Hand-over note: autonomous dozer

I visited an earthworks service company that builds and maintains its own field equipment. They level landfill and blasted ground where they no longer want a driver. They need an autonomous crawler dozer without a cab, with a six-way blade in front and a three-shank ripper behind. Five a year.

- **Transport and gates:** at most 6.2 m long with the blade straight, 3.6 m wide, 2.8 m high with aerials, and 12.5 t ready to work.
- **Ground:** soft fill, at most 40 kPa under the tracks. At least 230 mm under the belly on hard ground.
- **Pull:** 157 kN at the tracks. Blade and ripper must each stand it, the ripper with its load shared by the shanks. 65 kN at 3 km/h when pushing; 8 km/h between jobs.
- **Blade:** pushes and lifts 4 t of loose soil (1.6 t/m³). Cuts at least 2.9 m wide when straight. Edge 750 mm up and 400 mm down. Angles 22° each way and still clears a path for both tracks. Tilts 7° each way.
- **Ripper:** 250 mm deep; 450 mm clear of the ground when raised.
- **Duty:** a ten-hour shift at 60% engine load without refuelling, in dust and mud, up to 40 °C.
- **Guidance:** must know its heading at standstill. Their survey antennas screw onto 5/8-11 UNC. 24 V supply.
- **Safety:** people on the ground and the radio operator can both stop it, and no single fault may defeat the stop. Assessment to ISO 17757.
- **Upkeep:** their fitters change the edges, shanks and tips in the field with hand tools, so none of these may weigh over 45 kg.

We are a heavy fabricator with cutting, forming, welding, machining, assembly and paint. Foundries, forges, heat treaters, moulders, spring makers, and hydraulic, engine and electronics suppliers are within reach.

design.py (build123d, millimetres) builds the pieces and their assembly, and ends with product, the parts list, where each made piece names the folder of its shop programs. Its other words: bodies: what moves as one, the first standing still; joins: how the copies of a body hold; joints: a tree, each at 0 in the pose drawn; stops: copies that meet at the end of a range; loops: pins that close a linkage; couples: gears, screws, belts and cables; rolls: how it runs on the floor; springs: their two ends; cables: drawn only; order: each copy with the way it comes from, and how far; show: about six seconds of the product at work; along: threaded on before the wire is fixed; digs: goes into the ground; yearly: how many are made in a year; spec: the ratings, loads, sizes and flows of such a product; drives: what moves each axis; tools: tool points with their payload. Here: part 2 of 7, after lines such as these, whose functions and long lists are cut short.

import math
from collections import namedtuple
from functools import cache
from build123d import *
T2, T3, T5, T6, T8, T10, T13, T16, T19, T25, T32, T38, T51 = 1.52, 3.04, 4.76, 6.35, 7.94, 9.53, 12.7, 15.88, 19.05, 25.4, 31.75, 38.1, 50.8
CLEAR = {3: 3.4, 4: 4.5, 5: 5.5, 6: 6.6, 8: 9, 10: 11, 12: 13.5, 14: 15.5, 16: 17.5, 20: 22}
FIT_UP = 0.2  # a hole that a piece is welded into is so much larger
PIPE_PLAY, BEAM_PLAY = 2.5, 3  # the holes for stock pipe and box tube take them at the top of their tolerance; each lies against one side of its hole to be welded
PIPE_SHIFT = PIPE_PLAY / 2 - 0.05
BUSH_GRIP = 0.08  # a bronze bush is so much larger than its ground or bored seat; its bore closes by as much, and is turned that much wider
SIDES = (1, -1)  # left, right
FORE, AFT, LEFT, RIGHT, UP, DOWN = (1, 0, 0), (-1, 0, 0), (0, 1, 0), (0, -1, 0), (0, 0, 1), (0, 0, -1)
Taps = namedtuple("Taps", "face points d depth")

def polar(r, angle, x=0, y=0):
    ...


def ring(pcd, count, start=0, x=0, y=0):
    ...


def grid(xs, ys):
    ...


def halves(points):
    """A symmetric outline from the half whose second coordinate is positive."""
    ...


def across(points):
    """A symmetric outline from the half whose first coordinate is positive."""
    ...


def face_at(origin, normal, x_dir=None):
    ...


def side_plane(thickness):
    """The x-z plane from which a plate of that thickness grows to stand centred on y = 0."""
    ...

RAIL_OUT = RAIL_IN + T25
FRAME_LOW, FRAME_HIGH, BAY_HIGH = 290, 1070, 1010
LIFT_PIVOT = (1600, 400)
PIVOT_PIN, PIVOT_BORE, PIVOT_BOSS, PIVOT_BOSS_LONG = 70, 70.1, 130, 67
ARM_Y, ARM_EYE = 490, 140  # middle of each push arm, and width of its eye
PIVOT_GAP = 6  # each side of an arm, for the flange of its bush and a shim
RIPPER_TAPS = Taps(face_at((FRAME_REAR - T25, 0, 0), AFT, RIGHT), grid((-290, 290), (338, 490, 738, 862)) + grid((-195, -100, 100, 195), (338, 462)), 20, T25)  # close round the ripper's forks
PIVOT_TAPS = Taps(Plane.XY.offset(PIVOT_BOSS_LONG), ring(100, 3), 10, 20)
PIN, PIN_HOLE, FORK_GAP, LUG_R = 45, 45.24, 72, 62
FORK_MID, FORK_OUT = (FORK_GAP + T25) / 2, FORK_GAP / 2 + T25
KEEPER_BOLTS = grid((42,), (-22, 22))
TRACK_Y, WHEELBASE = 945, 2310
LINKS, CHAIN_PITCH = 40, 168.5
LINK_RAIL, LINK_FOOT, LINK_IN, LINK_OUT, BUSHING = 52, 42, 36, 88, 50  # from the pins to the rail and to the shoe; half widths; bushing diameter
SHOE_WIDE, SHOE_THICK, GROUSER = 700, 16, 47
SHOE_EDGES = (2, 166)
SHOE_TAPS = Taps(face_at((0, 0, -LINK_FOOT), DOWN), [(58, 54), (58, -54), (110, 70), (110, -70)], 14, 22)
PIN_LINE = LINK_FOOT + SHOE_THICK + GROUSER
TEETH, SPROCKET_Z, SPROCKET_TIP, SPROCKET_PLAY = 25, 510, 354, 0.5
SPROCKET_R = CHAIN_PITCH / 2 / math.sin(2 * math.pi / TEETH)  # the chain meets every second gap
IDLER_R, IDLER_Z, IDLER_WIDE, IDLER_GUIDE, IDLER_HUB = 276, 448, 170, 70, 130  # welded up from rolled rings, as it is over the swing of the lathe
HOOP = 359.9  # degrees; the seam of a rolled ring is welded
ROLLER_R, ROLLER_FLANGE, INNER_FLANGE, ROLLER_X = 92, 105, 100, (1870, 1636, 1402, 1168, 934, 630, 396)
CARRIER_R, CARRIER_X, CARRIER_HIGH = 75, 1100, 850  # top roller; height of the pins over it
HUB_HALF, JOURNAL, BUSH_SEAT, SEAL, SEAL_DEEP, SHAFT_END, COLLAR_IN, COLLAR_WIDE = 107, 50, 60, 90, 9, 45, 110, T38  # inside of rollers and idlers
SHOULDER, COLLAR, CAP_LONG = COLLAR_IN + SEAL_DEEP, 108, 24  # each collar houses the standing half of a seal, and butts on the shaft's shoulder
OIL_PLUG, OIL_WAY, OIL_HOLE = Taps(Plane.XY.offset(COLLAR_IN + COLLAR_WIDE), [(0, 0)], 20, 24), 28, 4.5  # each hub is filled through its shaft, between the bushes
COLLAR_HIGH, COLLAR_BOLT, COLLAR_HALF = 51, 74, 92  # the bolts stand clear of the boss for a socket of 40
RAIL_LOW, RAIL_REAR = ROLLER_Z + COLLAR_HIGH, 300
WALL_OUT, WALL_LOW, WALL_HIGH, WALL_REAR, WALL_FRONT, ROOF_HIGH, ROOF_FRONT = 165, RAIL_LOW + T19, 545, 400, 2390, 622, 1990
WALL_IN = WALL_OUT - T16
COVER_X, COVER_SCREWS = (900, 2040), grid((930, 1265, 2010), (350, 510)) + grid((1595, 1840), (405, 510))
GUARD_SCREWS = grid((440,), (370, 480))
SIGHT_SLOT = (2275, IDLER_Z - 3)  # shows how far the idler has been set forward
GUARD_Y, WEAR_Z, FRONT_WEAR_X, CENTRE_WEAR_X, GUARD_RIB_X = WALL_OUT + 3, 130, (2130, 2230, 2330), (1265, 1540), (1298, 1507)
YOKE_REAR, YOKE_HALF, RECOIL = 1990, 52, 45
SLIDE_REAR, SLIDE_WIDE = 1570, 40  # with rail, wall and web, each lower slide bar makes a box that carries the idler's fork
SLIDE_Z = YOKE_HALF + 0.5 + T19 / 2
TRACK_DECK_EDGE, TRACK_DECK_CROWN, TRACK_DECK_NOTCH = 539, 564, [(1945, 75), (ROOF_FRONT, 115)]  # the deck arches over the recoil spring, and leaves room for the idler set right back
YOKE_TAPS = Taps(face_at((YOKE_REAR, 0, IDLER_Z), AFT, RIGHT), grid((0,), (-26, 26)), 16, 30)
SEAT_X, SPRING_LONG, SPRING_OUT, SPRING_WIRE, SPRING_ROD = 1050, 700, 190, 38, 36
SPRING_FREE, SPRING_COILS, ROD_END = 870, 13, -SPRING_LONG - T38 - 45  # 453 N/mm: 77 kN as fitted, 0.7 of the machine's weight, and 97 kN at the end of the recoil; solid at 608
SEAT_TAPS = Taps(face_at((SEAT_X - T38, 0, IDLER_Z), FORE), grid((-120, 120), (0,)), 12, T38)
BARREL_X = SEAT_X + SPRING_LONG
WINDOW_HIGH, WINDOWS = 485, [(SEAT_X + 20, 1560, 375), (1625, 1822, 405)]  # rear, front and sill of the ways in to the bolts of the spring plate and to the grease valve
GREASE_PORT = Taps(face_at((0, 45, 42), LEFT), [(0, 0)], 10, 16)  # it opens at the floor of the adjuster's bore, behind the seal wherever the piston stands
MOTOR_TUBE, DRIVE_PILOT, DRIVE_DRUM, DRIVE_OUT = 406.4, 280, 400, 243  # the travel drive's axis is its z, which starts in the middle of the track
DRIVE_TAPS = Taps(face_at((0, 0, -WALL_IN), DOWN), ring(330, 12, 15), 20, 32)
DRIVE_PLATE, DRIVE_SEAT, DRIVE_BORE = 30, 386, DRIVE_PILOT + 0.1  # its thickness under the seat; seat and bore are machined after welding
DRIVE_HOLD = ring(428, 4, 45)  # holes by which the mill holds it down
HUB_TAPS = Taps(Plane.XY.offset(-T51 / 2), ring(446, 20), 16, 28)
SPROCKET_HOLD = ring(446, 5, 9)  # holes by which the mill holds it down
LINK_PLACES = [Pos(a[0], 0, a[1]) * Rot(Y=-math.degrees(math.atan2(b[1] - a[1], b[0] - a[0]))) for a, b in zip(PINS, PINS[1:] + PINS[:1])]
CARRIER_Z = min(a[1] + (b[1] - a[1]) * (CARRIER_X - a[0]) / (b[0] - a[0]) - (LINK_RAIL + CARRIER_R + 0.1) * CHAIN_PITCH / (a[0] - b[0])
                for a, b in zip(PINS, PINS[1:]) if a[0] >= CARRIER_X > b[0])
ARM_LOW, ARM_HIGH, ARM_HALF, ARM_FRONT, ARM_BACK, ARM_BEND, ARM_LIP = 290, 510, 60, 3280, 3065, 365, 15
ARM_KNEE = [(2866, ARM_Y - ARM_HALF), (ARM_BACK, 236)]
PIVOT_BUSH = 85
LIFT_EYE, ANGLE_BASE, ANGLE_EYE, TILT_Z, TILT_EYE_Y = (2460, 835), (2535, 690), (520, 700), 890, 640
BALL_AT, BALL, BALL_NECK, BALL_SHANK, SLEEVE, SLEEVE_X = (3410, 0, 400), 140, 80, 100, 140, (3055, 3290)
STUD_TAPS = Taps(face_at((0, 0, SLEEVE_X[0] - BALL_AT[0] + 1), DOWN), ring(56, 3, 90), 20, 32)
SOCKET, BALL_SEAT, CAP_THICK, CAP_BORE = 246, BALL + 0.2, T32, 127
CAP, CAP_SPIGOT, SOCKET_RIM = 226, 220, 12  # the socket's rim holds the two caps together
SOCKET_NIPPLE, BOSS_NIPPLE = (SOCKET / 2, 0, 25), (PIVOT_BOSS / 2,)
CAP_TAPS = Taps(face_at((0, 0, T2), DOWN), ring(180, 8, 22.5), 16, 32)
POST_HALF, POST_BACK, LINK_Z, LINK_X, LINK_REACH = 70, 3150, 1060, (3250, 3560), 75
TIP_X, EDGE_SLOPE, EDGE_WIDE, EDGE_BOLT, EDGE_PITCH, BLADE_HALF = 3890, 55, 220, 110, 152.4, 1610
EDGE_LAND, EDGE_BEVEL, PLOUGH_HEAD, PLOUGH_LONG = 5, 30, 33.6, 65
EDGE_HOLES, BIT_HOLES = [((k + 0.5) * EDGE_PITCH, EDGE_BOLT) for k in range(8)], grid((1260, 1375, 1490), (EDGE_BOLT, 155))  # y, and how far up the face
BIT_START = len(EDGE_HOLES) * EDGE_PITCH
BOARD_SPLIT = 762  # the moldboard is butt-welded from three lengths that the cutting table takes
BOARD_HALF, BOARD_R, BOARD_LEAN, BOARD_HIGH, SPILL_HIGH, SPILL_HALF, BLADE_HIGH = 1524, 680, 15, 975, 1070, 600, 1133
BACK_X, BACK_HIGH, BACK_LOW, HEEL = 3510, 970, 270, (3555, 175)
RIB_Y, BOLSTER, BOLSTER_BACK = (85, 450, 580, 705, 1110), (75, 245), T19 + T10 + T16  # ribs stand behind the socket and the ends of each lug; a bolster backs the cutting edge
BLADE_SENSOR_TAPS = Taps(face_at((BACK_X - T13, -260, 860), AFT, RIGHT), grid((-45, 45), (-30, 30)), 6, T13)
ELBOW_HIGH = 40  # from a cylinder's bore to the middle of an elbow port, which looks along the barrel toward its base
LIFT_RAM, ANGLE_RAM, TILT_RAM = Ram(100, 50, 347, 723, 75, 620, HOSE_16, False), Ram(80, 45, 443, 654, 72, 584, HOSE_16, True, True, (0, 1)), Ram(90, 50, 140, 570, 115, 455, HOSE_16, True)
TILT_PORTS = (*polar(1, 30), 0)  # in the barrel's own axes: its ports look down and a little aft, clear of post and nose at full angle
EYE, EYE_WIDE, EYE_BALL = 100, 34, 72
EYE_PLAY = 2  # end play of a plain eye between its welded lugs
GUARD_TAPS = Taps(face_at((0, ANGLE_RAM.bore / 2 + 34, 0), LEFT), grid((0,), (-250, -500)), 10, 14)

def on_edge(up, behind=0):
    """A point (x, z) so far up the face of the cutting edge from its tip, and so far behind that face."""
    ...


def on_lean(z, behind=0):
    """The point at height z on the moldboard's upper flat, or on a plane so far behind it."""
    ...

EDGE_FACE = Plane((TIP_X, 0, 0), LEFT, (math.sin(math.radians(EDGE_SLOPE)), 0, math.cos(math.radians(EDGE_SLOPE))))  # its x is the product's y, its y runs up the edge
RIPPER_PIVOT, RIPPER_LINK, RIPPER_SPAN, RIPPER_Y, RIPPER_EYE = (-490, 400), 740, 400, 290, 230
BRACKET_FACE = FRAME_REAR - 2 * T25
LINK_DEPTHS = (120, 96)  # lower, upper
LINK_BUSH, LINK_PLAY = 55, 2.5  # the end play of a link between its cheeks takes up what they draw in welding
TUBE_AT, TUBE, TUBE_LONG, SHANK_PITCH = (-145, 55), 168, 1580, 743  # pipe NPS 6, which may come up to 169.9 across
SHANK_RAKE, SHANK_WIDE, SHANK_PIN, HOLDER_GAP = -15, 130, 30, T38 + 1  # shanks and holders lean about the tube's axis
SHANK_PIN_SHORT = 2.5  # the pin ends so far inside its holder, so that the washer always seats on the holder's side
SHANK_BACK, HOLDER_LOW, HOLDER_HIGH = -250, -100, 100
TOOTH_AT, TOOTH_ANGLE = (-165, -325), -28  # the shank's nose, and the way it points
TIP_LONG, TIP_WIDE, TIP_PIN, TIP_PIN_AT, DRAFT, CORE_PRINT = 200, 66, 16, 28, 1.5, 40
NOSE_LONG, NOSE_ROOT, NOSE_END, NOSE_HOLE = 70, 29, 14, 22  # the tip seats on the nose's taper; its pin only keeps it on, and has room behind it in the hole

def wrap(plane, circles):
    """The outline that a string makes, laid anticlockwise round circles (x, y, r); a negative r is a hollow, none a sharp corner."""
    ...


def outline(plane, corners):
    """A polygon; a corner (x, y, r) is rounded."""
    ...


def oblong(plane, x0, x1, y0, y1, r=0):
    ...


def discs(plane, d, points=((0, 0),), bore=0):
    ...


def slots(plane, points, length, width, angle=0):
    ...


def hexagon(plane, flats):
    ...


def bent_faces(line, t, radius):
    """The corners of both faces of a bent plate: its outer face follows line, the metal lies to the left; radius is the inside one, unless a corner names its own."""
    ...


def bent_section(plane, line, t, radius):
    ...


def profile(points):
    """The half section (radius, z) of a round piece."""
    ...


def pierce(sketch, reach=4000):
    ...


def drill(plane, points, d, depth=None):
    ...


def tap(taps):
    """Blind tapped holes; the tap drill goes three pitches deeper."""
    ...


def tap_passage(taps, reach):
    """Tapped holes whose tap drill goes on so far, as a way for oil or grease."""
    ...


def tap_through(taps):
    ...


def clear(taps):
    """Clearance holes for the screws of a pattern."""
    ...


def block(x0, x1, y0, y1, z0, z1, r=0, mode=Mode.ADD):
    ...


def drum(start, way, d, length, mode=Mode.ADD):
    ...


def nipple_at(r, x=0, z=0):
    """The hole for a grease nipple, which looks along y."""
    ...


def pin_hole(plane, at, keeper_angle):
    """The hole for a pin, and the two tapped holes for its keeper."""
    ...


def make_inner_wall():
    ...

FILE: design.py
def make_outer_wall():
    with BuildPart() as wall:
        add(make_inner_wall())
        for rear, front, sill in WINDOWS:
            pierce(oblong(Plane.XZ, rear, front, sill, WINDOW_HIGH, 15))
        pierce(slots(Plane.XZ, [SIGHT_SLOT], 120, 28))
        drill(Plane.XZ, COVER_SCREWS + GUARD_SCREWS, 12)
    return wall.part


def make_roller_rail():
    middle = COLLAR_IN + COLLAR_WIDE / 2
    with BuildPart() as rail:
        block(RAIL_REAR, WALL_FRONT, COLLAR_IN, WALL_OUT + 20, -T19 / 2, T19 / 2)
        drill(Plane.XY, [(x + dx, middle) for x in ROLLER_X for dx in (-COLLAR_BOLT, COLLAR_BOLT)], 16)
    return rail.part


def roof_line(inset=0):
    return across([(WALL_OUT - 8 - inset, WALL_HIGH + 4), (65 - inset / 3, ROOF_HIGH - inset)])


def track_roof(rear, front):
    with BuildPart() as roof:
        extrude(bent_section(Plane.YZ.offset(rear), [(y, z + 0.9 * (abs(y) > 100)) for y, z in roof_line()], T6, 10), front - rear)
    return roof.part


def make_track_roof():
    return track_roof(COVER_X[0], ROOF_FRONT)


def make_rear_track_roof():
    return track_roof(WALL_REAR, COVER_X[0])


def make_track_deck():
    """Welded between the walls, it closes the roof to a tube that keeps the track frame from twisting."""
    with BuildPart() as deck:
        extrude(bent_section(Plane.YZ.offset(SEAT_X - T38), across([(WALL_IN, TRACK_DECK_EDGE), (0, TRACK_DECK_CROWN)]), T13, 25), ROOF_FRONT - SEAT_X + T38)
        for s in SIDES:
            slope = face_at((0, 0, TRACK_DECK_CROWN), (0, s * (TRACK_DECK_CROWN - TRACK_DECK_EDGE), WALL_IN))
            pierce(outline(slope, [(x, s * y) for x, y in TRACK_DECK_NOTCH] + [(x, -s * T13) for x, _ in TRACK_DECK_NOTCH[::-1]]))
    return deck.part


def make_track_end():
    with BuildPart() as plate:
        extrude(outline(Plane.YZ.offset(WALL_REAR - T10), across([(WALL_OUT, 370), (WALL_OUT, WALL_HIGH), (66, ROOF_HIGH + 2)])), T10)
    return plate.part


def make_spring_seat():
    with BuildPart() as seat:
        extrude(oblong(SEAT_TAPS.face, -WALL_IN, WALL_IN, -92, 92), -T38)
        drill(SEAT_TAPS.face, [(0, 0)], 70)  # the spring's nut passes through
        tap_through(SEAT_TAPS)
    return seat.part


def make_seat_gusset():
    front = SEAT_X - 2 * T38
    with BuildPart() as gusset:
        extrude(outline(Plane.XY.offset(-T13 / 2), [(front, WALL_IN), (front - 160, WALL_IN), (front - 160, WALL_IN - 15), (front - 15, 60), (front, 60)]), T13)
    return gusset.part


def make_slide_bar():
    with BuildPart() as bar:
        block(SLIDE_REAR, WALL_FRONT, -SLIDE_WIDE / 2, SLIDE_WIDE / 2, -T19 / 2, T19 / 2)
    return bar.part


def make_fork_web():
    """Its long edges are bevelled at the bench, so that its seams lie flush beside the rollers' flanges."""
    with BuildPart() as web:  # drawn without the bevels
        extrude(oblong(side_plane(T10), SLIDE_REAR, WALL_FRONT, WALL_LOW, IDLER_Z - SLIDE_Z - T19 / 2), T10)
    return web.part


def drive_plate_blank():
    """It lies round the drive's axis, z, with its seat at z = 0."""
    low, high = WALL_LOW - SPROCKET_Z, WALL_HIGH - SPROCKET_Z
    with BuildPart() as blank:
        extrude(wrap(Plane.XY.offset(-DRIVE_PLATE), [(0, 0, 228), (RAIL_REAR - 5, low), (WALL_REAR - T10, low), (WALL_REAR - T10, high)]), T32)
        drill(Plane.XY, [(0, 0)], DRIVE_BORE)
        drill(Plane.XY, DRIVE_TAPS.points, CLEAR[DRIVE_TAPS.d])
        drill(Plane.XY, DRIVE_HOLD, 8.5)
    return blank.part


def make_drive_plate():
    with BuildPart() as plate:
        add(drive_plate_blank())
        drum((0, 0, 0), UP, DRIVE_SEAT, T32, Mode.SUBTRACT)
    return plate.part


def make_left_drive_plate():
    return mirror(make_drive_plate(), Plane.XZ)


def make_motor_tube():
    with BuildPart() as tube:
        extrude(discs(Plane.XY, MOTOR_TUBE, bore=MOTOR_TUBE - 2 * T13), TRACK_Y - WALL_IN - DRIVE_PLATE - RAIL_OUT)
    return tube.part


def make_carrier_bracket():
    with BuildPart() as bracket:
        extrude(wrap(side_plane(T25), [(CARRIER_X - 95, 400), (CARRIER_X + 95, 400), (CARRIER_X, CARRIER_Z, 62)]), T25)
        drill(Plane.XZ, [(CARRIER_X, CARRIER_Z)], PIN_HOLE)
    return bracket.part


def make_front_guard():
    with BuildPart() as guard:
        extrude(outline(side_plane(T13), [(2080, RAIL_LOW), (2080, 90, 15), (2320, 90, 15), (WALL_FRONT - 10, 130, 15), (WALL_FRONT - 10, RAIL_LOW)]), T13)
        drill(Plane.XZ, grid(FRONT_WEAR_X, (WEAR_Z,)), CLEAR[12])
    return guard.part


def make_centre_guard():
    with BuildPart() as guard:
        extrude(outline(side_plane(T13), [(1250, RAIL_LOW), (1235, 90, 15), (1570, 90, 15), (1555, RAIL_LOW)]), T13)
        pierce(oblong(Plane.XZ, GUARD_RIB_X[0] + 12, GUARD_RIB_X[1] - 12, 125, 250, 20))
        drill(Plane.XZ, grid(CENTRE_WEAR_X, (WEAR_Z,)), CLEAR[12])
    return guard.part


def make_guard_rib():
    with BuildPart() as rib:
        extrude(outline(Plane.YZ.offset(-T10 / 2), [(T13 / 2, RAIL_LOW), (T13 / 2, 100), (T13 / 2 + 12, 100), (T13 / 2 + 22, RAIL_LOW - 40), (T13 / 2 + 12, RAIL_LOW)]), T10)
    return rib.part


def wear_bar(holes):
    """Bolted inside a guard, it meets the chain's pins before the guard does."""
    with BuildPart() as bar:
        extrude(oblong(side_plane(T25), holes[0] - 20, holes[-1] + 20, WEAR_Z - 22, WEAR_Z + 22, 8), T25)
        drill(Plane.XZ, grid(holes, (WEAR_Z,)), 12)
    return bar.part


def make_front_wear_bar():
    return wear_bar(FRONT_WEAR_X)


def make_centre_wear_bar():
    return wear_bar(CENTRE_WEAR_X)


def make_rear_guard():
    with BuildPart() as guard:
        extrude(outline(side_plane(T13), [(455, RAIL_LOW), (480, 110, 15), (560, 110, 15), (585, RAIL_LOW)]), T13)
    return guard.part


def make_side_cover():
    with BuildPart() as cover:
        extrude(oblong(side_plane(T5), *COVER_X, WALL_LOW + 10, WALL_HIGH - 16, 12), T5)
        drill(Plane.XZ, COVER_SCREWS, CLEAR[12])
    return cover.part


def make_sprocket_guard():
    with BuildPart() as guard:
        extrude(outline(side_plane(T5), [(475, WALL_LOW + 14, 10), (475, 520, 10), (255, 520, 10), (235, 400, 60), (170, WALL_LOW + 14, 5)]), T5)
        drill(Plane.XZ, GUARD_SCREWS, CLEAR[12])
    return guard.part


# ---------------------------------------------------------------- Rollers, idlers and recoil sets

def hub_bore():
    """Seal recesses and bush seats, common to every roller and idler, from the +z end to the -z end."""
    return halves([(SEAL / 2 + 1, HUB_HALF), (SEAL / 2, HUB_HALF - 1), (SEAL / 2, HUB_HALF - SEAL_DEEP), (BUSH_SEAT / 2 + 1, HUB_HALF - SEAL_DEEP), (BUSH_SEAT / 2, HUB_HALF - SEAL_DEEP - 1)])


def flanged_tread():
    return [(ROLLER_FLANGE - 2, HUB_HALF), (ROLLER_FLANGE, HUB_HALF - 2), (ROLLER_FLANGE, LINK_OUT + 7), (ROLLER_R, LINK_OUT + 3.5, 3)]


def make_single_roller():
    with BuildPart() as roller:
        revolve(profile(halves(flanged_tread() + [(ROLLER_R, LINK_IN - 2), (ROLLER_R - 14, LINK_IN - 16, 6)])[::-1] + hub_bore()), Axis.Z)
    return roller.part


def make_double_roller():
    with BuildPart() as roller:
        revolve(profile(halves(flanged_tread() + [(ROLLER_R, LINK_IN - 3.5, 3), (INNER_FLANGE, LINK_IN - 6), (INNER_FLANGE, 20), (ROLLER_R, 14, 4)])[::-1] + hub_bore()), Axis.Z)
    return roller.part


def make_top_roller():
    with BuildPart() as roller:
        revolve(profile(halves([(CARRIER_R - 3, HUB_HALF), (CARRIER_R, HUB_HALF - 3), (CARRIER_R, LINK_IN - 3), (CARRIER_R + 10, LINK_IN - 8)])[::-1] + hub_bore()), Axis.Z)
    return roller.part


def make_idler_hub():
    with BuildPart() as hub:
        revolve(profile(halves([(IDLER_HUB / 2 - 2, HUB_HALF), (IDLER_HUB / 2, HUB_HALF - 2)])[::-1] + hub_bore()), Axis.Z)
    return hub.part


def make_idler_disc():
    with BuildPart() as disc:
        extrude(discs(Plane.XY, 2 * (IDLER_R - T19) - FIT_UP, bore=IDLER_HUB + FIT_UP), T10)
        drill(Plane.XY, [(200, 0)], 13)  # vent
    return disc.part


def hoop(r, width):
    """A rolled ring of that outer radius, with the seam still open."""
    with BuildPart() as band:
        revolve(profile([(r - T19, -width / 2), (r, -width / 2), (r, width / 2), (r - T19, width / 2)]), Axis.Z, HOOP)
    return band.part


def make_idler_tread():
    return hoop(IDLER_R, IDLER_WIDE)


def make_idler_guide():
    return hoop(IDLER_R + T19 + FIT_UP / 2, IDLER_GUIDE)


def make_roller_bush():
    """Its flange takes the side thrust."""
    bore, seat, flange = (JOURNAL + BUSH_GRIP) / 2, (BUSH_SEAT + BUSH_GRIP) / 2, SHOULDER - 0.25 - HUB_HALF + SEAL_DEEP
    with BuildPart() as bush:
        revolve(profile([(bore + 0.5, -60), (seat - 1, -60), (seat, -58), (seat, 0), (34, 0), (34, flange), (bore + 1, flange), (bore, flange - 1), (bore, -59.5)]), Axis.Z)
    return bush.part


def make_roller_seal():
    """Half of a face seal: a lapped ring on its O-ring, as squeezed in its seat. One half turns with the hub, the other stands in the collar."""
    with BuildPart() as seal:
        extrude(discs(Plane.XY, SEAL, bore=70), SEAL_DEEP + (COLLAR_IN - HUB_HALF) / 2)
    return seal.part


def make_roller_shaft():
    r, end, half = JOURNAL / 2 - 0.04, SHAFT_END / 2 + 0.02, COLLAR_IN + COLLAR_WIDE
    with BuildPart() as shaft:
        revolve(profile(halves([(0, half), (end - 1, half), (end, half - 2), (end, SHOULDER), (r - 0.5, SHOULDER), (r, SHOULDER - 1)])), Axis.Z)
        oil_way(OIL_PLUG)
    return shaft.part


def oil_way(mouth):
    tap_passage(mouth, mouth.face.origin.Z - OIL_WAY + 6)
    drill(face_at((0, JOURNAL / 2, OIL_WAY), LEFT), [(0, 0)], OIL_HOLE, JOURNAL / 2)


def make_oil_plug():
    """Set flush in anaerobic thread sealant, which seals and locks it."""
    with BuildPart() as plug:
        drum((0, 0, 0), DOWN, OIL_PLUG.d, 20)
        extrude(hexagon(Plane.XY, 10), -6, mode=Mode.SUBTRACT)
    return plug.part


def seal_seat(x, z):
    """In the inner face of a plate that stands centred on y = 0."""
    drum((x, -COLLAR_WIDE / 2, z), LEFT, SEAL, SEAL_DEEP, Mode.SUBTRACT)


def collar_blank(stock):
    with BuildPart() as blank:
        extrude(discs(side_plane(COLLAR_WIDE), COLLAR), COLLAR_WIDE)
        pierce(oblong(Plane.XZ, -COLLAR, COLLAR, 0, COLLAR))
        extrude(outline(side_plane(COLLAR_WIDE), across([(COLLAR_HALF, COLLAR_HIGH + stock), (COLLAR_HALF, 0, 2)])), COLLAR_WIDE)
        drill(Plane.XZ, [(0, 0)], SHAFT_END)
    return blank.part


def make_roller_collar():
    with BuildPart() as collar:
        add(collar_blank(0))
        seal_seat(0, 0)
        drill(Plane.XY, grid((-COLLAR_BOLT, COLLAR_BOLT), (0,)), CLEAR[16])
    return collar.part


def make_carrier_shaft():
    r, end, root, tip = JOURNAL / 2 - 0.04, SHAFT_END / 2 + 0.02, -WALL_OUT - T25 + 1, COLLAR_IN + CAP_LONG - 1
    with BuildPart() as shaft:
        revolve(profile([(0, root), (end - 1, root), (end, root + 2), (end, -SHOULDER), (r - 0.5, -SHOULDER), (r, 1 - SHOULDER),
                         (r, SHOULDER - 1), (r - 0.5, SHOULDER), (end, SHOULDER), (end, tip - 2), (end - 1, tip), (0, tip)]), Axis.Z)
        oil_way(Taps(Plane.XY.offset(tip), [(0, 0)], 16, 32))  # the end bolt is its plug
        tap(Taps(face_at((0, 0, root), DOWN), [(0, 0)], 16, 32))
    return shaft.part


def round_collar(long):
    r, seat, bore = COLLAR / 2, SEAL / 2, SHAFT_END / 2
    with BuildPart() as collar:
        revolve(profile([(seat + 1, 0), (r - 1, 0), (r, 1), (r, long - 1), (r - 1, long), (bore + 1, long), (bore, long - 1), (bore, SEAL_DEEP), (seat, SEAL_DEEP), (seat, 1)]), Axis.Z)
    return collar.part


def make_carrier_collar():
    return round_collar(WALL_OUT - COLLAR_IN)


def make_carrier_cap():
    return round_collar(CAP_LONG)


def make_end_washer():
    with BuildPart() as washer:
        extrude(discs(Plane.XY, COLLAR, bore=CLEAR[16]), T10)
    return washer.part


def yoke_arm_blank():
    with BuildPart() as blank:
        extrude(oblong(side_plane(T38), YOKE_REAR, WHEELBASE + 70, IDLER_Z - YOKE_HALF, IDLER_Z + YOKE_HALF), T38)
        drill(Plane.XZ, [(WHEELBASE, IDLER_Z)], SHAFT_END)
        tap(YOKE_TAPS)
    return blank.part


def make_yoke_arm():
    with BuildPart() as arm:
        add(yoke_arm_blank())
        seal_seat(WHEELBASE, IDLER_Z)
    return arm.part


def make_yoke_plate():
    half = COLLAR_IN + T38
    with BuildPart() as plate:
        extrude(oblong(YOKE_TAPS.face, -half, half, -YOKE_HALF, YOKE_HALF), T38)
        drill(YOKE_TAPS.face, [(s * (half - T38 / 2), z) for s in SIDES for _, z in YOKE_TAPS.points], CLEAR[16])
        drill(YOKE_TAPS.face, [(0, 0)], CLEAR[16])
    return plate.part


def make_adjuster_barrel():
    """The grease cylinder; its flange seats the spring."""
    with BuildPart() as barrel:
        revolve(profile([(0, -15), (53, -15), (55, -13), (55, 0), (SPRING_OUT / 2, 0), (SPRING_OUT / 2, 22), (45, 22), (45, 150), (31, 150), (30, 149), (30, 40), (0, 40)]), Axis.Z)
        tap(GREASE_PORT)
    return barrel.part


def make_adjuster_piston():
    length = YOKE_REAR - T38 - BARREL_X - 70
    with BuildPart() as piston:
        revolve(profile([(0, 0), (28.5, 0), (29.96, 3), (29.96, 12), (26, 12), (26, 18.5), (29.96, 18.5), (29.96, length - 1), (29, length), (0, length)]), Axis.Z)
        tap(Taps(Plane.XY.offset(length), [(0, 0)], 16, 30))
    return piston.part


def make_adjuster_seal():
    """A U-cup that opens toward the grease; barrel and groove squeeze its lips by 17%."""
    with BuildPart() as seal:
        revolve(profile([(25.6, 0), (27, 0), (28, 3), (29, 0), (30.4, 0), (29.9, 6), (26.1, 6)]), Axis.Z)
    return seal.part


def make_grease_valve():
    with BuildPart() as valve:
        extrude(hexagon(Plane.XY, 17), 12)
        drum((0, 0, 0), DOWN, 10, 10)
        drum((0, 0, 12), UP, 6.5, 10)
    return valve.part


def make_spring_rod():
    """Its nut holds the preload; its shoulder ends the recoil, and takes the full pull in reverse."""
    end, r = ROD_END, SPRING_ROD / 2
    with BuildPart() as rod:
        revolve(profile([(0, end), (r - 2.5, end), (r, end + 2.5), (r, RECOIL - SPRING_LONG), (29, RECOIL - SPRING_LONG), (30, RECOIL - SPRING_LONG + 1), (30, -15), (0, -15)]), Axis.Z)
    return rod.part


def make_spring_plate():
    """With barrel, rod and nut it cages the spring: the set is squeezed in a press for its nut, and goes in and comes out of the frame as one."""
    left, right_ = SEAT_TAPS.points
    with BuildPart() as plate:
        extrude(wrap(SEAT_TAPS.face, [(*left, 22), (0, 0, SPRING_OUT / 2), (*right_, 22), (0, 0, SPRING_OUT / 2)]), T38)
        drill(SEAT_TAPS.face, [(0, 0)], SPRING_ROD + 4)
        clear(SEAT_TAPS)
    return plate.part


def make_spring_nut():
    with BuildPart() as nut:  # ISO 7042 M36 x 3
        extrude(hexagon(Plane.XY, 55), 36)
        drill(Plane.XY, [(0, 0)], SPRING_ROD)
    return nut.part


def make_recoil_spring():
    with BuildPart() as spring:
        extrude(discs(Plane.XY, SPRING_OUT, bore=SPRING_OUT - 2 * SPRING_WIRE), SPRING_LONG)
    return spring.part


# ---------------------------------------------------------------- Travel drives, chains and shoes

def make_travel_motor():
    """Axial-piston motor, brake and spindle."""
    face = -WALL_IN
    with BuildPart() as motor:
        revolve(profile([(0, face - 230), (105, face - 230, 10), (105, face - 160), (122, face - 160, 6), (122, face - 30), (DRIVE_PILOT / 2, face - 28), (DRIVE_PILOT / 2, face),
                         (190, face), (190, face + 42), (150, face + 42), (150, -20), (120, -20), (120, 70), (0, 70)]), Axis.Z)
        extrude(oblong(Plane.XY.offset(face - 230), -85, 85, -50, 50, 12), -35)
        tap(DRIVE_TAPS)
    return motor.part


def make_travel_hub():
    """The drum of the planetary gear, on its two taper-roller bearings."""
    r, inner, flange = DRIVE_DRUM / 2, -WALL_IN + 42.1, -T51 / 2
    with BuildPart() as hub:
        revolve(profile([(150.05, inner), (r, inner), (r, flange - 40), (243, flange - 40), (243, flange), (r, flange), (r, DRIVE_OUT - 10), (r - 10, DRIVE_OUT), (r - 30, DRIVE_OUT),
                         (r - 32, DRIVE_OUT - 4), (0, DRIVE_OUT - 4), (0, 70.1), (120.05, 70.1), (120.05, -19.9), (150.05, -19.9)]), Axis.Z)
        extrude(discs(Plane.XY.offset(DRIVE_OUT - 4), 30, [(0, 0), (0, -120), (120, 0)]), 6)  # oil plugs
        extrude(discs(Plane.XY.offset(DRIVE_OUT - 4), 14, ring(310, 12, 15)), 6)
        tap(HUB_TAPS)
    return hub.part


def make_sprocket():
    step = 360 / TEETH
    rim = [c for k in range(TEETH) for c in ((*polar(SPROCKET_R, k * step), -BUSHING / 2 - 0.1), (*polar(SPROCKET_TIP - 6, (k + 0.5) * step), 6))]
    with BuildPart() as sprocket:
        extrude(wrap(Plane.XY.offset(-T51 / 2), rim), T51)
        drill(Plane.XY, [(0, 0)], DRIVE_DRUM + SPROCKET_PLAY)
        clear(HUB_TAPS)
        drill(Plane.XY, SPROCKET_HOLD, 8.5)
    return sprocket.part


def chain_link():
    """One pitch of the chain: two offset links with their nut windows, a bushing and a pin."""
    p, mid = CHAIN_PITCH, (LINK_IN + LINK_OUT) / 2
    with BuildPart() as link:
        extrude(outline(side_plane(2 * LINK_OUT), [(-36, -36, 30), (30, -36), (38, -LINK_FOOT), (p - 38, -LINK_FOOT), (p - 30, -36), (p + 36, -36, 30), (p + 36, 20), (p + 8, LINK_RAIL), (-8, LINK_RAIL), (-36, 20)]), 2 * LINK_OUT)
        plan = [(-40, LINK_IN), (p - 62, LINK_IN), (p - 44, mid + 1), (p + 40, mid + 1), (p + 40, LINK_OUT), (62, LINK_OUT), (44, mid - 1), (-40, mid - 1)]
        extrude([outline(Plane.XY.offset(-60), [(x, s * y) for x, y in plan]).face() for s in SIDES], 120, dir=UP, mode=Mode.INTERSECT)
        for x in {x for x, _ in SHOE_TAPS.points}:
            pierce(oblong(Plane.XZ, x - 16, x + 16, SHOE_TAPS.depth - LINK_FOOT, 22))
        tap_through(SHOE_TAPS._replace(depth=SHOE_TAPS.depth + 1))
        extrude(discs(side_plane(2 * mid - 4), BUSHING), 2 * mid - 4)
        extrude(discs(side_plane(2 * LINK_OUT + 8), 33), 2 * LINK_OUT + 8)
    return link.part


def make_track_chain():
    link = chain_link()
    with BuildPart() as chain:
        with Locations(*LINK_PLACES):
            add(link)
    return chain.part


def make_shoe():
    (lead, trail), sole = SHOE_EDGES, -LINK_FOOT - SHOE_THICK
    with BuildPart() as shoe:
        extrude(outline(side_plane(SHOE_WIDE), [(lead, -LINK_FOOT), (lead, sole), (trail - SHOE_THICK, sole), (trail - SHOE_THICK, -PIN_LINE), (trail, -PIN_LINE), (trail, -LINK_FOOT)]), SHOE_WIDE)
        clear(SHOE_TAPS)
    return shoe.part


# ---------------------------------------------------------------- Pins and cylinders

def make_pin():
    r, groove = PIN / 2 - 0.03, PIN / 2 - 6
    with BuildPart() as pin:
        revolve(profile([(0, -FORK_OUT - 1), (r - 1, -FORK_OUT - 1), (r, -FORK_OUT + 1), (r, FORK_OUT - 0.2), (groove, FORK_OUT - 0.2), (groove, FORK_OUT + T8 + 0.2),
                         (r, FORK_OUT + T8 + 0.2), (r, FORK_OUT + 14), (r - 1, FORK_OUT + 15), (0, FORK_OUT + 15)]), Axis.Z)
    return pin.part


def make_keeper():
    with BuildPart() as keeper:
        extrude(outline(Plane.XY, halves([(PIN / 2 - 5.5, 38, 4), (58, 38, 10)])), T8)
        drill(Plane.XY, KEEPER_BOLTS, CLEAR[10])
    return keeper.part


def ram_eye(swivels, toward, reach):
    """An eye round the x axis, with a neck that runs so far along z."""
    wide = EYE_WIDE if swivels else FORK_GAP - EYE_PLAY
    extrude(wrap(Plane.YZ.offset(-wide / 2), [(0, 0, EYE / 2), (22 * toward, toward * reach), (-22 * toward, toward * reach)]), wide)
    if swivels:
        Sphere(EYE_BALL / 2, mode=Mode.SUBTRACT)
    else:
        drill(Plane.YZ, [(0, 0)], PIN + 0.1)


def ram_ports(ram):
    return ram.start + 35, ram.end - 45


def ram_plug(ram):
    return ram.start + 85


def port_block(ram, side, z):
    half = ram.hose.boss / 2
    extrude(oblong(face_at(Vector(side) * (ram.bore / 2 + 3) + Vector(0, 0, z), side, UP), -half, half, -half, half), ELBOW_HIGH + half - 3)


def ram_barrel(ram, pads=(), ports=LEFT):
    """Along z from the pin at its base; the two ports stand on the given side."""
    r, piston, out = ram.bore / 2, ram.start + 12, Vector(ports)
    with BuildPart() as barrel:
        ram_eye(ram.swivels, 1, ram.start + 5)
        revolve(profile([(0, ram.start), (r + 2, ram.start), (r + 10, ram.start + 8), (r + 10, ram.end - 60), (r + 13, ram.end - 56), (r + 13, ram.end - 4), (r + 9, ram.end), (ram.rod / 2 + 0.05, ram.end),
                         (ram.rod / 2 + 0.05, piston + ram.stroke + 35), (r, piston + ram.stroke + 35), (r, piston), (0, piston)]), Axis.Z)
        for k, z in enumerate(ram_ports(ram)):
            if k in ram.elbows:
                port_block(ram, ports, z)
            else:
                drum(out * (r + 3) + Vector(0, 0, z), ports, ram.hose.boss, 22)
        if ram.sensed:
            drum(out * (r + 3) + Vector(0, 0, ram_plug(ram)), ports, 20, 22)  # plug of the position sensor
        for taps in pads:
            extrude(discs(taps.face, 30, taps.points), -30)
            tap(taps)
    return barrel.part


def ram_rod(ram):
    """Rod and piston, along -z from the pin at the rod's end."""
    r, back = ram.rod / 2, ram.start + 12 - ram.closed
    with BuildPart() as rod:
        ram_eye(ram.swivels, -1, 64)
        revolve(profile([(0, back), (ram.bore / 2 - 0.05, back), (ram.bore / 2 - 0.05, back + 35), (r, back + 35), (r, -62), (0, -62)]), Axis.Z)
    return rod.part


def eye_ball():
    """The inner ring of a spherical bearing, with collars that fill the fork."""
    with BuildPart() as ball:
        Sphere(EYE_BALL / 2 - 0.03)
        Box(EYE_BALL, EYE_BALL, 48, mode=Mode.INTERSECT)
        Cylinder(26, FORK_GAP - 0.5)
        Hole(PIN / 2 + 0.02)
    return ball.part


def make_lift_barrel():
    return ram_barrel(LIFT_RAM)


def make_lift_rod():
    return ram_rod(LIFT_RAM)


def make_angle_barrel():
    return ram_barrel(ANGLE_RAM, [GUARD_TAPS], RIGHT)


def make_angle_rod():
    return ram_rod(ANGLE_RAM)


def make_angle_bearing():
    return eye_ball()


def make_tilt_barrel():
    return ram_barrel(TILT_RAM, ports=TILT_PORTS)


def make_tilt_rod():
    return ram_rod(TILT_RAM)


def make_tilt_bearing():
    return eye_ball()


def make_cylinder_guard():
    """Its sides slope, and stay inside the barrel's width where the cylinder swings in toward the nose."""
    top = GUARD_TAPS.face.origin.Y + T5
    with BuildPart() as guard:
        extrude(bent_section(Plane.XY.offset(215), across([(42, top - 34), (24, top)]), T5, 6), 305)
        drill(GUARD_TAPS.face, GUARD_TAPS.points, CLEAR[GUARD_TAPS.d])
    return guard.part


def make_link_body():
    """The turnbuckle that sets the pitch, with its lock nut."""
    with BuildPart() as body:
        ram_eye(True, 1, 85)
        drum((0, 0, 80), UP, 54, 125)
        extrude(hexagon(Plane.XY.offset(120), 56), 50)
        extrude(hexagon(Plane.XY.offset(192), 55), 18)
        drum((0, 0, 210), DOWN, 36.1, 115, Mode.SUBTRACT)
    return body.part


def make_link_rod():
    with BuildPart() as rod:
        ram_eye(True, -1, 64)
        drum((0, 0, -60), DOWN, 36, 130)
    return rod.part


def make_link_bearing():
    return eye_ball()


# ---------------------------------------------------------------- Push frame

def make_arm_plate():
    outer, inner = ARM_Y + ARM_HALF + ARM_LIP, ARM_Y - ARM_HALF - ARM_LIP
    (knee_x, _), (_, knee_y) = ARM_KNEE
    half = [(ARM_FRONT + ARM_LIP, outer, ARM_BEND + T13 + ARM_LIP), (LIFT_PIVOT[0] + 10, outer), (LIFT_PIVOT[0] + 10, inner), (knee_x - 6, inner, 30), (ARM_BACK - ARM_LIP, knee_y - 6, 30)]
    with BuildPart() as plate:
        extrude(outline(Plane.XY, halves(half)), T16)
    return plate.part


def arm_wall(line, radius):
    """A wall of the box section, on the left; turned over, it serves on the right."""
    half = (ARM_HIGH - ARM_LOW) / 2 - T16
    with BuildPart() as wall:
        extrude(bent_section(Plane.XY.offset(-half), line, T13, radius), 2 * half)
        pierce(outline(Plane.XZ, [(1400, -half - 1), (LIFT_PIVOT[0], -half - 1), (LIFT_PIVOT[0], -half), (LIFT_PIVOT[0] - half, -half, half - 1), (LIFT_PIVOT[0] - half, half, half - 1),
                                  (LIFT_PIVOT[0], half), (LIFT_PIVOT[0], half + 1), (1400, half + 1)]))
        drill(Plane.XZ, [(LIFT_PIVOT[0], 0)], PIVOT_BOSS + FIT_UP)
        drill(Plane.YZ, [(0, 0)], SLEEVE + FIT_UP)
    return wall.part

def make_arm_outer_wall():
    return arm_wall([(ARM_FRONT, 0), (ARM_FRONT, ARM_Y + ARM_HALF), (LIFT_PIVOT[0] - 100, ARM_Y + ARM_HALF)], ARM_BEND)


def make_arm_inner_wall():
    return arm_wall([(LIFT_PIVOT[0] - 100, ARM_Y - ARM_HALF), *ARM_KNEE, (ARM_BACK, 0)], 40)


def tube_section(outer, bore, z0, z1, lead=1, stock=0):
    r, b = outer / 2, bore / 2
    return profile([(b + lead, z0), (r - lead, z0), (r, z0 + lead), (r, z1 - lead), (r - lead, z1), (b + lead, z1), (b - stock, z1 - lead - stock), (b - stock, z0 + lead + stock)])


def arm_boss(stock):
    with BuildPart() as boss:
        revolve(tube_section(PIVOT_BOSS, PIVOT_BUSH, -ARM_EYE / 2, ARM_EYE / 2, stock=stock), Axis.Z)
        tap_passage(nipple_at(*BOSS_NIPPLE), PIVOT_BOSS / 2)
    return boss.part


def make_arm_boss():
    """Both are line-bored in one setting when the push frame has been welded."""
    return arm_boss(0)


def make_pivot_shim():
    """Drawn at its nominal thickness; each is chosen at assembly to fill its gap."""
    with BuildPart() as shim:
        extrude(discs(Plane.XY, 110, bore=PIVOT_PIN + 0.5), -T3)
    return shim.part


def make_pivot_bush():
    bore, seat = (PIVOT_PIN + BUSH_GRIP) / 2 + 0.04, (PIVOT_BUSH + BUSH_GRIP) / 2
    with BuildPart() as bush:
        revolve(profile([(bore + 0.5, -60), (seat - 1, -60), (seat, -58), (seat, 0), (55, 0), (55, 2.7), (bore + 1, 2.7), (bore, 1.7), (bore, -59.5)]), Axis.Z)
    return bush.part


def make_pivot_pin():
    r, end = PIVOT_PIN / 2 - 0.03, -PIVOT_BOSS_LONG - ARM_EYE - 2 * PIVOT_GAP
    with BuildPart() as pin:
        revolve(profile([(0, end), (r - 2, end), (r, end + 4), (r, PIVOT_BOSS_LONG), (62, PIVOT_BOSS_LONG), (62, PIVOT_BOSS_LONG + 13), (61, PIVOT_BOSS_LONG + 14), (0, PIVOT_BOSS_LONG + 14)]), Axis.Z)
        clear(PIVOT_TAPS)
    return pin.part


def make_lift_tower():
    with BuildPart() as tower:
        extrude(wrap(side_plane(T25), [(2255, ARM_HIGH), (2605, ARM_HIGH), (*ANGLE_BASE, LUG_R), (*LIFT_EYE, 72)]), T25)
        pin_hole(Plane.XZ, LIFT_EYE, 250)
        pin_hole(Plane.XZ, ANGLE_BASE, 225)
    return tower.part


def make_post_side():
    with BuildPart() as side:
        extrude(outline(side_plane(T19), [(ARM_BACK, ARM_HIGH), (ARM_FRONT, ARM_HIGH), (ARM_FRONT, LINK_Z - FORK_OUT), (POST_BACK, LINK_Z - FORK_OUT), (POST_BACK, 860, 100)]), T19)
    return side.part


def make_post_front():
    with BuildPart() as front:
        extrude(oblong(Plane.YZ.offset(ARM_FRONT - T25), -POST_HALF, POST_HALF, ARM_HIGH, LINK_Z - FORK_OUT - 8), T25)
    return front.part


def make_post_back():
    with BuildPart() as back:
        extrude(bent_section(side_plane(2 * POST_HALF), [(POST_BACK + 8, LINK_Z - FORK_OUT), (POST_BACK + 8, 860), (ARM_BACK + 9, ARM_HIGH + 3)], T10, 20), 2 * POST_HALF)
    return back.part


def flat_lug(reach, half):
    """A lug that lies level, with its pin on the z axis and its root so far along x."""
    with BuildPart() as lug:
        extrude(wrap(Plane.XY.offset(-T25 / 2), [(reach, -half), (reach, half), (0, 0, LUG_R)]), T25)
        pin_hole(Plane.XY, (0, 0), 0)
    return lug.part


def make_post_lug():
    return flat_lug(LINK_X[0] - POST_BACK, POST_HALF + T19)


def make_post_spacer():
    with BuildPart() as spacer:
        extrude(oblong(Plane.YZ.offset(POST_BACK + 8), -POST_HALF, POST_HALF, -FORK_GAP / 2, FORK_GAP / 2), T25)
    return spacer.part


def make_tilt_lug():
    return flat_lug(BALL_AT[0] - ARM_FRONT, POST_HALF)


def make_ball_sleeve():
    with BuildPart() as sleeve:
        revolve(tube_section(SLEEVE, BALL_SHANK + 0.1, SLEEVE_X[0] - BALL_AT[0], SLEEVE_X[1] - BALL_AT[0], 1.5), Axis.Z)
    return sleeve.part


def make_ball_stud():
    """Its z axis points forward from the centre of the ball."""
    back, seat, r, neck = STUD_TAPS.face.origin.Z, SLEEVE_X[1] - BALL_AT[0], BALL / 2, BALL_NECK / 2
    blend, crown, collar = 6, math.sqrt(r * r - 16 ** 2), SLEEVE / 2 - 2
    with BuildPart() as stud:
        revolve(wrap(Plane.XZ, [(0, back), (BALL_SHANK / 2 - 2, back), (BALL_SHANK / 2, back + 3), (BALL_SHANK / 2, seat), (collar, seat), (collar, seat + 10), (neck + blend, seat + 41, -blend),
                                (neck + blend, -math.sqrt((r + blend) ** 2 - (neck + blend) ** 2), -blend), (0, 0, r), (16, crown), (0, crown)]), Axis.Z)
        tap(STUD_TAPS)
    return stud.part


def make_stud_washer():
    with BuildPart() as washer:
        extrude(discs(STUD_TAPS.face.offset(1), 130), T19)
        clear(STUD_TAPS)
    return washer.part


# ---------------------------------------------------------------- Blade

def make_ball_socket():
    r, rim, back = SOCKET / 2, CAP_SPIGOT / 2, BACK_X - BALL_AT[0]
    with BuildPart() as socket:
        revolve(profile([(rim + 1, -SOCKET_RIM), (r - 1, -SOCKET_RIM), (r, 1 - SOCKET_RIM), (r, back - 1), (r - 1, back), (21, back), (20, back - 1), (20, T2), (rim, T2), (rim, 1 - SOCKET_RIM)]), Axis.Z)
        Sphere(BALL_SEAT / 2, mode=Mode.SUBTRACT)
        tap(CAP_TAPS)
        tap_passage(nipple_at(*SOCKET_NIPPLE), r - 60)
    return socket.part


def half_ring(d, bore, t):
    with BuildPart() as half:
        extrude(discs(Plane.XY, d, bore=bore), t)
        block(-d, 1, -d, d, -d, d, mode=Mode.SUBTRACT)
        clear(CAP_TAPS)
    return half.part


def make_ball_cap():
    with BuildPart() as cap:
        with Locations((0, 0, -CAP_THICK)):
            add(half_ring(CAP, CAP_BORE, CAP_THICK))
        extrude(discs(Plane.XY, 2 * CAP, bore=CAP_SPIGOT - 0.1), -SOCKET_RIM - 2, mode=Mode.SUBTRACT)
        Sphere(BALL_SEAT / 2, mode=Mode.SUBTRACT)
    return cap.part


def make_cap_shim():
    return half_ring(CAP_SPIGOT - 2, BALL + 3, T2)


def edge_bolts(y0, y1):
    """The bolts between two places along the blade, measured from the middle between those."""
    return [(s * y - (y0 + y1) / 2, up) for s in SIDES for y, up in EDGE_HOLES + BIT_HOLES if y0 < s * y < y1]


def board_line(top):
    return [on_edge(BOLSTER[0], T19), on_edge(577, T19), on_lean(top)]


def board_section(width, top):
    return bent_section(side_plane(width), board_line(top), T10, BOARD_R)


def make_moldboard_centre():
    (x, z), lean = on_lean(BOARD_HIGH), math.radians(BOARD_LEAN)
    rise = (SPILL_HIGH - BOARD_HIGH) / math.cos(lean)
    with BuildPart() as board:
        extrude(board_section(2 * BOARD_SPLIT, SPILL_HIGH), 2 * BOARD_SPLIT)
        for s in SIDES:
            pierce(outline(Plane((x, 0, z), LEFT, (math.cos(lean), 0, -math.sin(lean))), [(s * BOARD_SPLIT, 0), (s * (BOARD_SPLIT + 9), 0), (s * (BOARD_SPLIT + 9), rise + 9), (s * SPILL_HALF, rise + 9), (s * SPILL_HALF, rise)]), 20)
        drill(EDGE_FACE, edge_bolts(-BOARD_SPLIT, BOARD_SPLIT), CLEAR[16], 40)
    return board.part


def make_moldboard_wing():
    wide = BOARD_HALF - BOARD_SPLIT
    with BuildPart() as board:
        extrude(board_section(wide, BOARD_HIGH), wide)
        drill(EDGE_FACE, edge_bolts(BOARD_SPLIT, BOARD_HALF), CLEAR[16], 40)
    return board.part


def make_right_moldboard_wing():
    return mirror(make_moldboard_wing(), Plane.XZ)


def back_line():
    """The outer face of the box behind the moldboard; its ends touch moldboard and bolster with their inner corners."""
    foot = on_edge(185, BOLSTER_BACK)
    slope = math.degrees(math.atan2(foot[1] - HEEL[1], foot[0] - HEEL[0]) - math.asin(T8 / math.dist(foot, HEEL)))
    return [(on_lean(BACK_HIGH - T8, T10)[0], BACK_HIGH), (BACK_X, BACK_HIGH), (BACK_X, BACK_LOW), HEEL, polar(T8, slope - 90, *foot)]


def make_blade_back():
    with BuildPart() as back:
        extrude(bent_section(side_plane(BOARD_HALF), back_line(), T8, 18), BOARD_HALF)
    return back.part


def make_blade_rib():
    (*back, foot), knee = bent_faces(back_line(), T8, 22)[1], bent_faces(board_line(BOARD_HIGH), T10, BOARD_R)[1][1]
    with BuildPart() as rib:
        extrude(outline(side_plane(T13), [*back, (*foot[:2], 4), on_edge(BOLSTER[1] + 3, BOLSTER_BACK), on_edge(BOLSTER[1] + 3, T19 + T10), knee]), T13)
    return rib.part


def make_edge_bolster():
    with BuildPart() as bolster:
        extrude(oblong(EDGE_FACE.offset(-BOLSTER_BACK), -BOARD_HALF / 2, BOARD_HALF / 2, *BOLSTER), T16)
        drill(EDGE_FACE, edge_bolts(0, BOARD_HALF), CLEAR[16])
    return bolster.part


def make_end_plate():
    with BuildPart() as plate:
        extrude(outline(side_plane(T13), [on_edge(BOLSTER[0], BOLSTER_BACK), on_edge(BOLSTER[0], T19), (*on_edge(577, T19), BOARD_R), on_lean(BOARD_HIGH), (3620, BOARD_HIGH + 5), (3590, 1075, 30),
                                          (3525, 1075, 30), (BACK_X - 13, BOARD_HIGH), (BACK_X - 13, BACK_LOW, 60), (HEEL[0] - 10, HEEL[1] - 14, 20)]), T13)
        drill(Plane.XZ, [(3558, 1028)], 45)  # lifting eye
    return plate.part


def cutting_bar(start, end, holes):
    """Double-bevel flat; its x runs along the blade, its y up the face."""
    with BuildPart() as bar:
        extrude(outline(Plane.YZ, across([(EDGE_WIDE / 2, 0), (EDGE_WIDE / 2, -EDGE_LAND), (EDGE_WIDE / 2 - (T19 - EDGE_LAND) / math.tan(math.radians(EDGE_BEVEL)), -T19)])), end - start)
        with Locations(*[(y - start, up - EDGE_BOLT) for y, up in holes]):
            CounterSinkHole(CLEAR[16] / 2, PLOUGH_HEAD / 2, counter_sink_angle=90)
    return bar.part


def make_cutting_edge():
    return cutting_bar(0.5, BIT_START - 0.5, EDGE_HOLES)


def make_end_bit():
    return cutting_bar(BIT_START + 0.5, BLADE_HALF, BIT_HOLES)


def make_right_end_bit():
    return mirror(make_end_bit(), Plane.XZ)


def make_plough_bolt():
    with BuildPart() as bolt:
        revolve(profile([(0, -PLOUGH_LONG), (8, -PLOUGH_LONG), (8, 8 - PLOUGH_HEAD / 2), (PLOUGH_HEAD / 2, 0), (0, 0)]), Axis.Z)
        extrude(hexagon(Plane.XY, 10), -5, mode=Mode.SUBTRACT)
    return bolt.part


def make_blade_lug():
    return flat_lug(BACK_X - BALL_AT[0], 75)


def make_link_lug():
    return flat_lug(LINK_REACH, 75)


def make_link_upright():
    with BuildPart() as upright:
        extrude(outline(Plane.YZ.offset(LINK_X[1] + LINK_REACH), across([(100, BACK_HIGH), (100, BLADE_HIGH, 12)])), T25)
    return upright.part


def make_link_gusset():
    front = LINK_X[1] + LINK_REACH
    with BuildPart() as gusset:
        extrude(outline(side_plane(T13), [(BACK_X + 30, BACK_HIGH), (front, BACK_HIGH), (front, 1110), (front - 30, 1110), (BACK_X + 30, BACK_HIGH + 18)]), T13)
    return gusset.part


def make_sensor_pad():
    with BuildPart() as pad:
        extrude(oblong(BLADE_SENSOR_TAPS.face, -65, 65, -50, 50, 8), -T13)
        tap_through(BLADE_SENSOR_TAPS)
    return pad.part


# ---------------------------------------------------------------- Ripper

def make_ripper_bracket():
    with BuildPart() as bracket:
        extrude(oblong(RIPPER_TAPS.face, -375, 375, FRAME_LOW + 10, 900, 20), T25)
        clear(RIPPER_TAPS)
    return bracket.part


def make_bracket_cheek():
    x, z = RIPPER_PIVOT
    with BuildPart() as cheek:
        extrude(wrap(side_plane(T25), [(BRACKET_FACE, z - 85), (BRACKET_FACE, z + RIPPER_SPAN + 85), (x, z + RIPPER_SPAN, LUG_R), (x - 290, z + RIPPER_SPAN / 2, -290), (x, z, LUG_R)]), T25)
        pin_hole(Plane.XZ, (x, z), 75)
        pin_hole(Plane.XZ, (x, z + RIPPER_SPAN), -75)
    return cheek.part


def make_bracket_lug():
    x, z = RIPPER_PIVOT
    with BuildPart() as lug:
        extrude(wrap(side_plane(T25), [(BRACKET_FACE, z - 85), (BRACKET_FACE, z + 85), (x, z, LUG_R)]), T25)
        pin_hole(Plane.XZ, (x, z), 0)
    return lug.part


def ripper_link(depth):
    with BuildPart() as link:
        extrude(slots(Plane.XY.offset(-T51 / 2), [(-RIPPER_LINK / 2, 0)], RIPPER_LINK + depth, depth), T51)
        drill(Plane.XY, [(0, 0), (-RIPPER_LINK, 0)], LINK_BUSH)
        for x in (0, -RIPPER_LINK):
            tap_passage(nipple_at(depth / 2, x), depth / 2)
    return link.part


def make_lower_link():
    return ripper_link(LINK_DEPTHS[0])


def make_upper_link():
    return ripper_link(LINK_DEPTHS[1])


def make_link_bush():
    bore, seat, flange = (PIN + BUSH_GRIP) / 2 + 0.04, (LINK_BUSH + BUSH_GRIP) / 2, (FORK_GAP - LINK_PLAY - T51) / 2
    with BuildPart() as bush:
        revolve(profile([(bore + 0.5, -24), (seat - 1, -24), (seat, -22), (seat, 0), (37, 0), (37, flange), (bore + 1, flange), (bore, flange - 1), (bore, -23.5)]), Axis.Z)
    return bush.part


def make_carriage_cheek():
    with BuildPart() as cheek:
        extrude(wrap(side_plane(T25), [(*TUBE_AT, 112), (0, 0, LUG_R), (0, RIPPER_SPAN, LUG_R), (-330, 330, -215)]), T25)
        drill(Plane.XZ, [(TUBE_AT[0], TUBE_AT[1] + PIPE_SHIFT)], TUBE + PIPE_PLAY)
        pin_hole(Plane.XZ, (0, 0), 90)
        pin_hole(Plane.XZ, (0, RIPPER_SPAN), -100)
    return cheek.part


def make_carriage_lug():
    with BuildPart() as lug:
        extrude(wrap(side_plane(T25), [(*TUBE_AT, 108), (0, RIPPER_EYE, LUG_R)]), T25)
        drill(Plane.XZ, [(TUBE_AT[0], TUBE_AT[1] + PIPE_SHIFT)], TUBE + PIPE_PLAY)
        pin_hole(Plane.XZ, (0, RIPPER_EYE), 230)
    return lug.part


def make_ripper_tube():
    with BuildPart() as tube:
        extrude(discs(side_plane(TUBE_LONG), TUBE, bore=TUBE - 2 * T13), TUBE_LONG)
    return tube.part


def make_tube_cap():
    with BuildPart() as cap:
        extrude(discs(side_plane(T8), TUBE - 8), T8)
        drill(Plane.XZ, [(0, -55)], 9)  # vent
    return cap.part


def make_holder_side():
    with BuildPart() as side:
        extrude(wrap(side_plane(T16), [(0, 0, HOLDER_HIGH + 6), (SHANK_BACK - 38, HOLDER_HIGH + 6), (SHANK_BACK - 38, HOLDER_LOW - 6)]), T16)
        drill(Plane.XZ, [(0, -PIPE_SHIFT)], TUBE + PIPE_PLAY)
        drill(Plane.XZ, [(SHANK_BACK + SHANK_WIDE / 2, 20)], SHANK_PIN + 0.5)
    return side.part


def make_holder_block():
    with BuildPart() as bar:
        extrude(oblong(Plane.YZ.offset(-T25 / 2), -HOLDER_GAP / 2, HOLDER_GAP / 2, HOLDER_LOW, HOLDER_HIGH), T25)
    return bar.part


def nose_point(along, across_):
    return polar(across_, TOOTH_ANGLE + 90, *polar(along, TOOTH_ANGLE, *TOOTH_AT))


def nose_half(along):
    return NOSE_ROOT + (NOSE_END - NOSE_ROOT) * along / NOSE_LONG


def make_shank():
    back, front = SHANK_BACK, SHANK_BACK + SHANK_WIDE
    with BuildPart() as shank:
        extrude(outline(side_plane(T38), [(back, HOLDER_HIGH), (back, -315, 70), nose_point(-24, -46), *[nose_point(x, s * nose_half(x)) for x, s in ((-8, -1), (NOSE_LONG, -1), (NOSE_LONG, 1), (-8, 1))],
                                          (*nose_point(-30, 38), 12), (front - 40, -215, 60), (front, -140, 100), (front, HOLDER_HIGH)]), T38)
        drill(Plane.XZ, [(back + SHANK_WIDE / 2, 20)], SHANK_PIN + 0.5)
        drill(Plane.XZ, [nose_point(TIP_PIN_AT - (NOSE_HOLE - TIP_PIN) / 2 + 0.1, 0)], NOSE_HOLE)
    return shank.part


def make_shank_pin():
    r, half = SHANK_PIN / 2, HOLDER_GAP / 2 + T16
    end = SHANK_PIN_SHORT - half
    with BuildPart() as pin:
        revolve(profile([(0, end), (r - 1, end), (r, end + 1.5), (r, half), (22, half), (22, half + 7), (21, half + 8), (0, half + 8)]), Axis.Z)
        tap(Taps(face_at((0, 0, end), DOWN), [(0, 0)], 12, 22))
    return pin.part


def make_shank_washer():
    with BuildPart() as washer:
        extrude(discs(Plane.XY, 46, bore=CLEAR[12]), T6)
    return washer.part


def tip_body():
    """Its x runs from the mouth of its pocket to its point; it is drafted to both sides."""
    with BuildPart() as body:
        extrude(outline(Plane.XZ, [(0, -43, 5), (80, -31, 20), (TIP_LONG, -9, 3), (TIP_LONG, 0, 3), (80, 31, 20), (0, 43, 5)]), TIP_WIDE / 2, both=True, taper=DRAFT)
    return body.part


def tip_pocket():
    with BuildPart() as pocket:
        extrude(outline(Plane.XZ, halves([(-CORE_PRINT, nose_half(-CORE_PRINT)), (NOSE_LONG + 6, nose_half(NOSE_LONG + 6), 4)])), T38 / 2 + 2, both=True)
        fillet([edge for face in pocket.faces().filter_by(Axis.Y) for edge in face.edges() if edge.center().X > 1 - CORE_PRINT], 2)
    return pocket.part
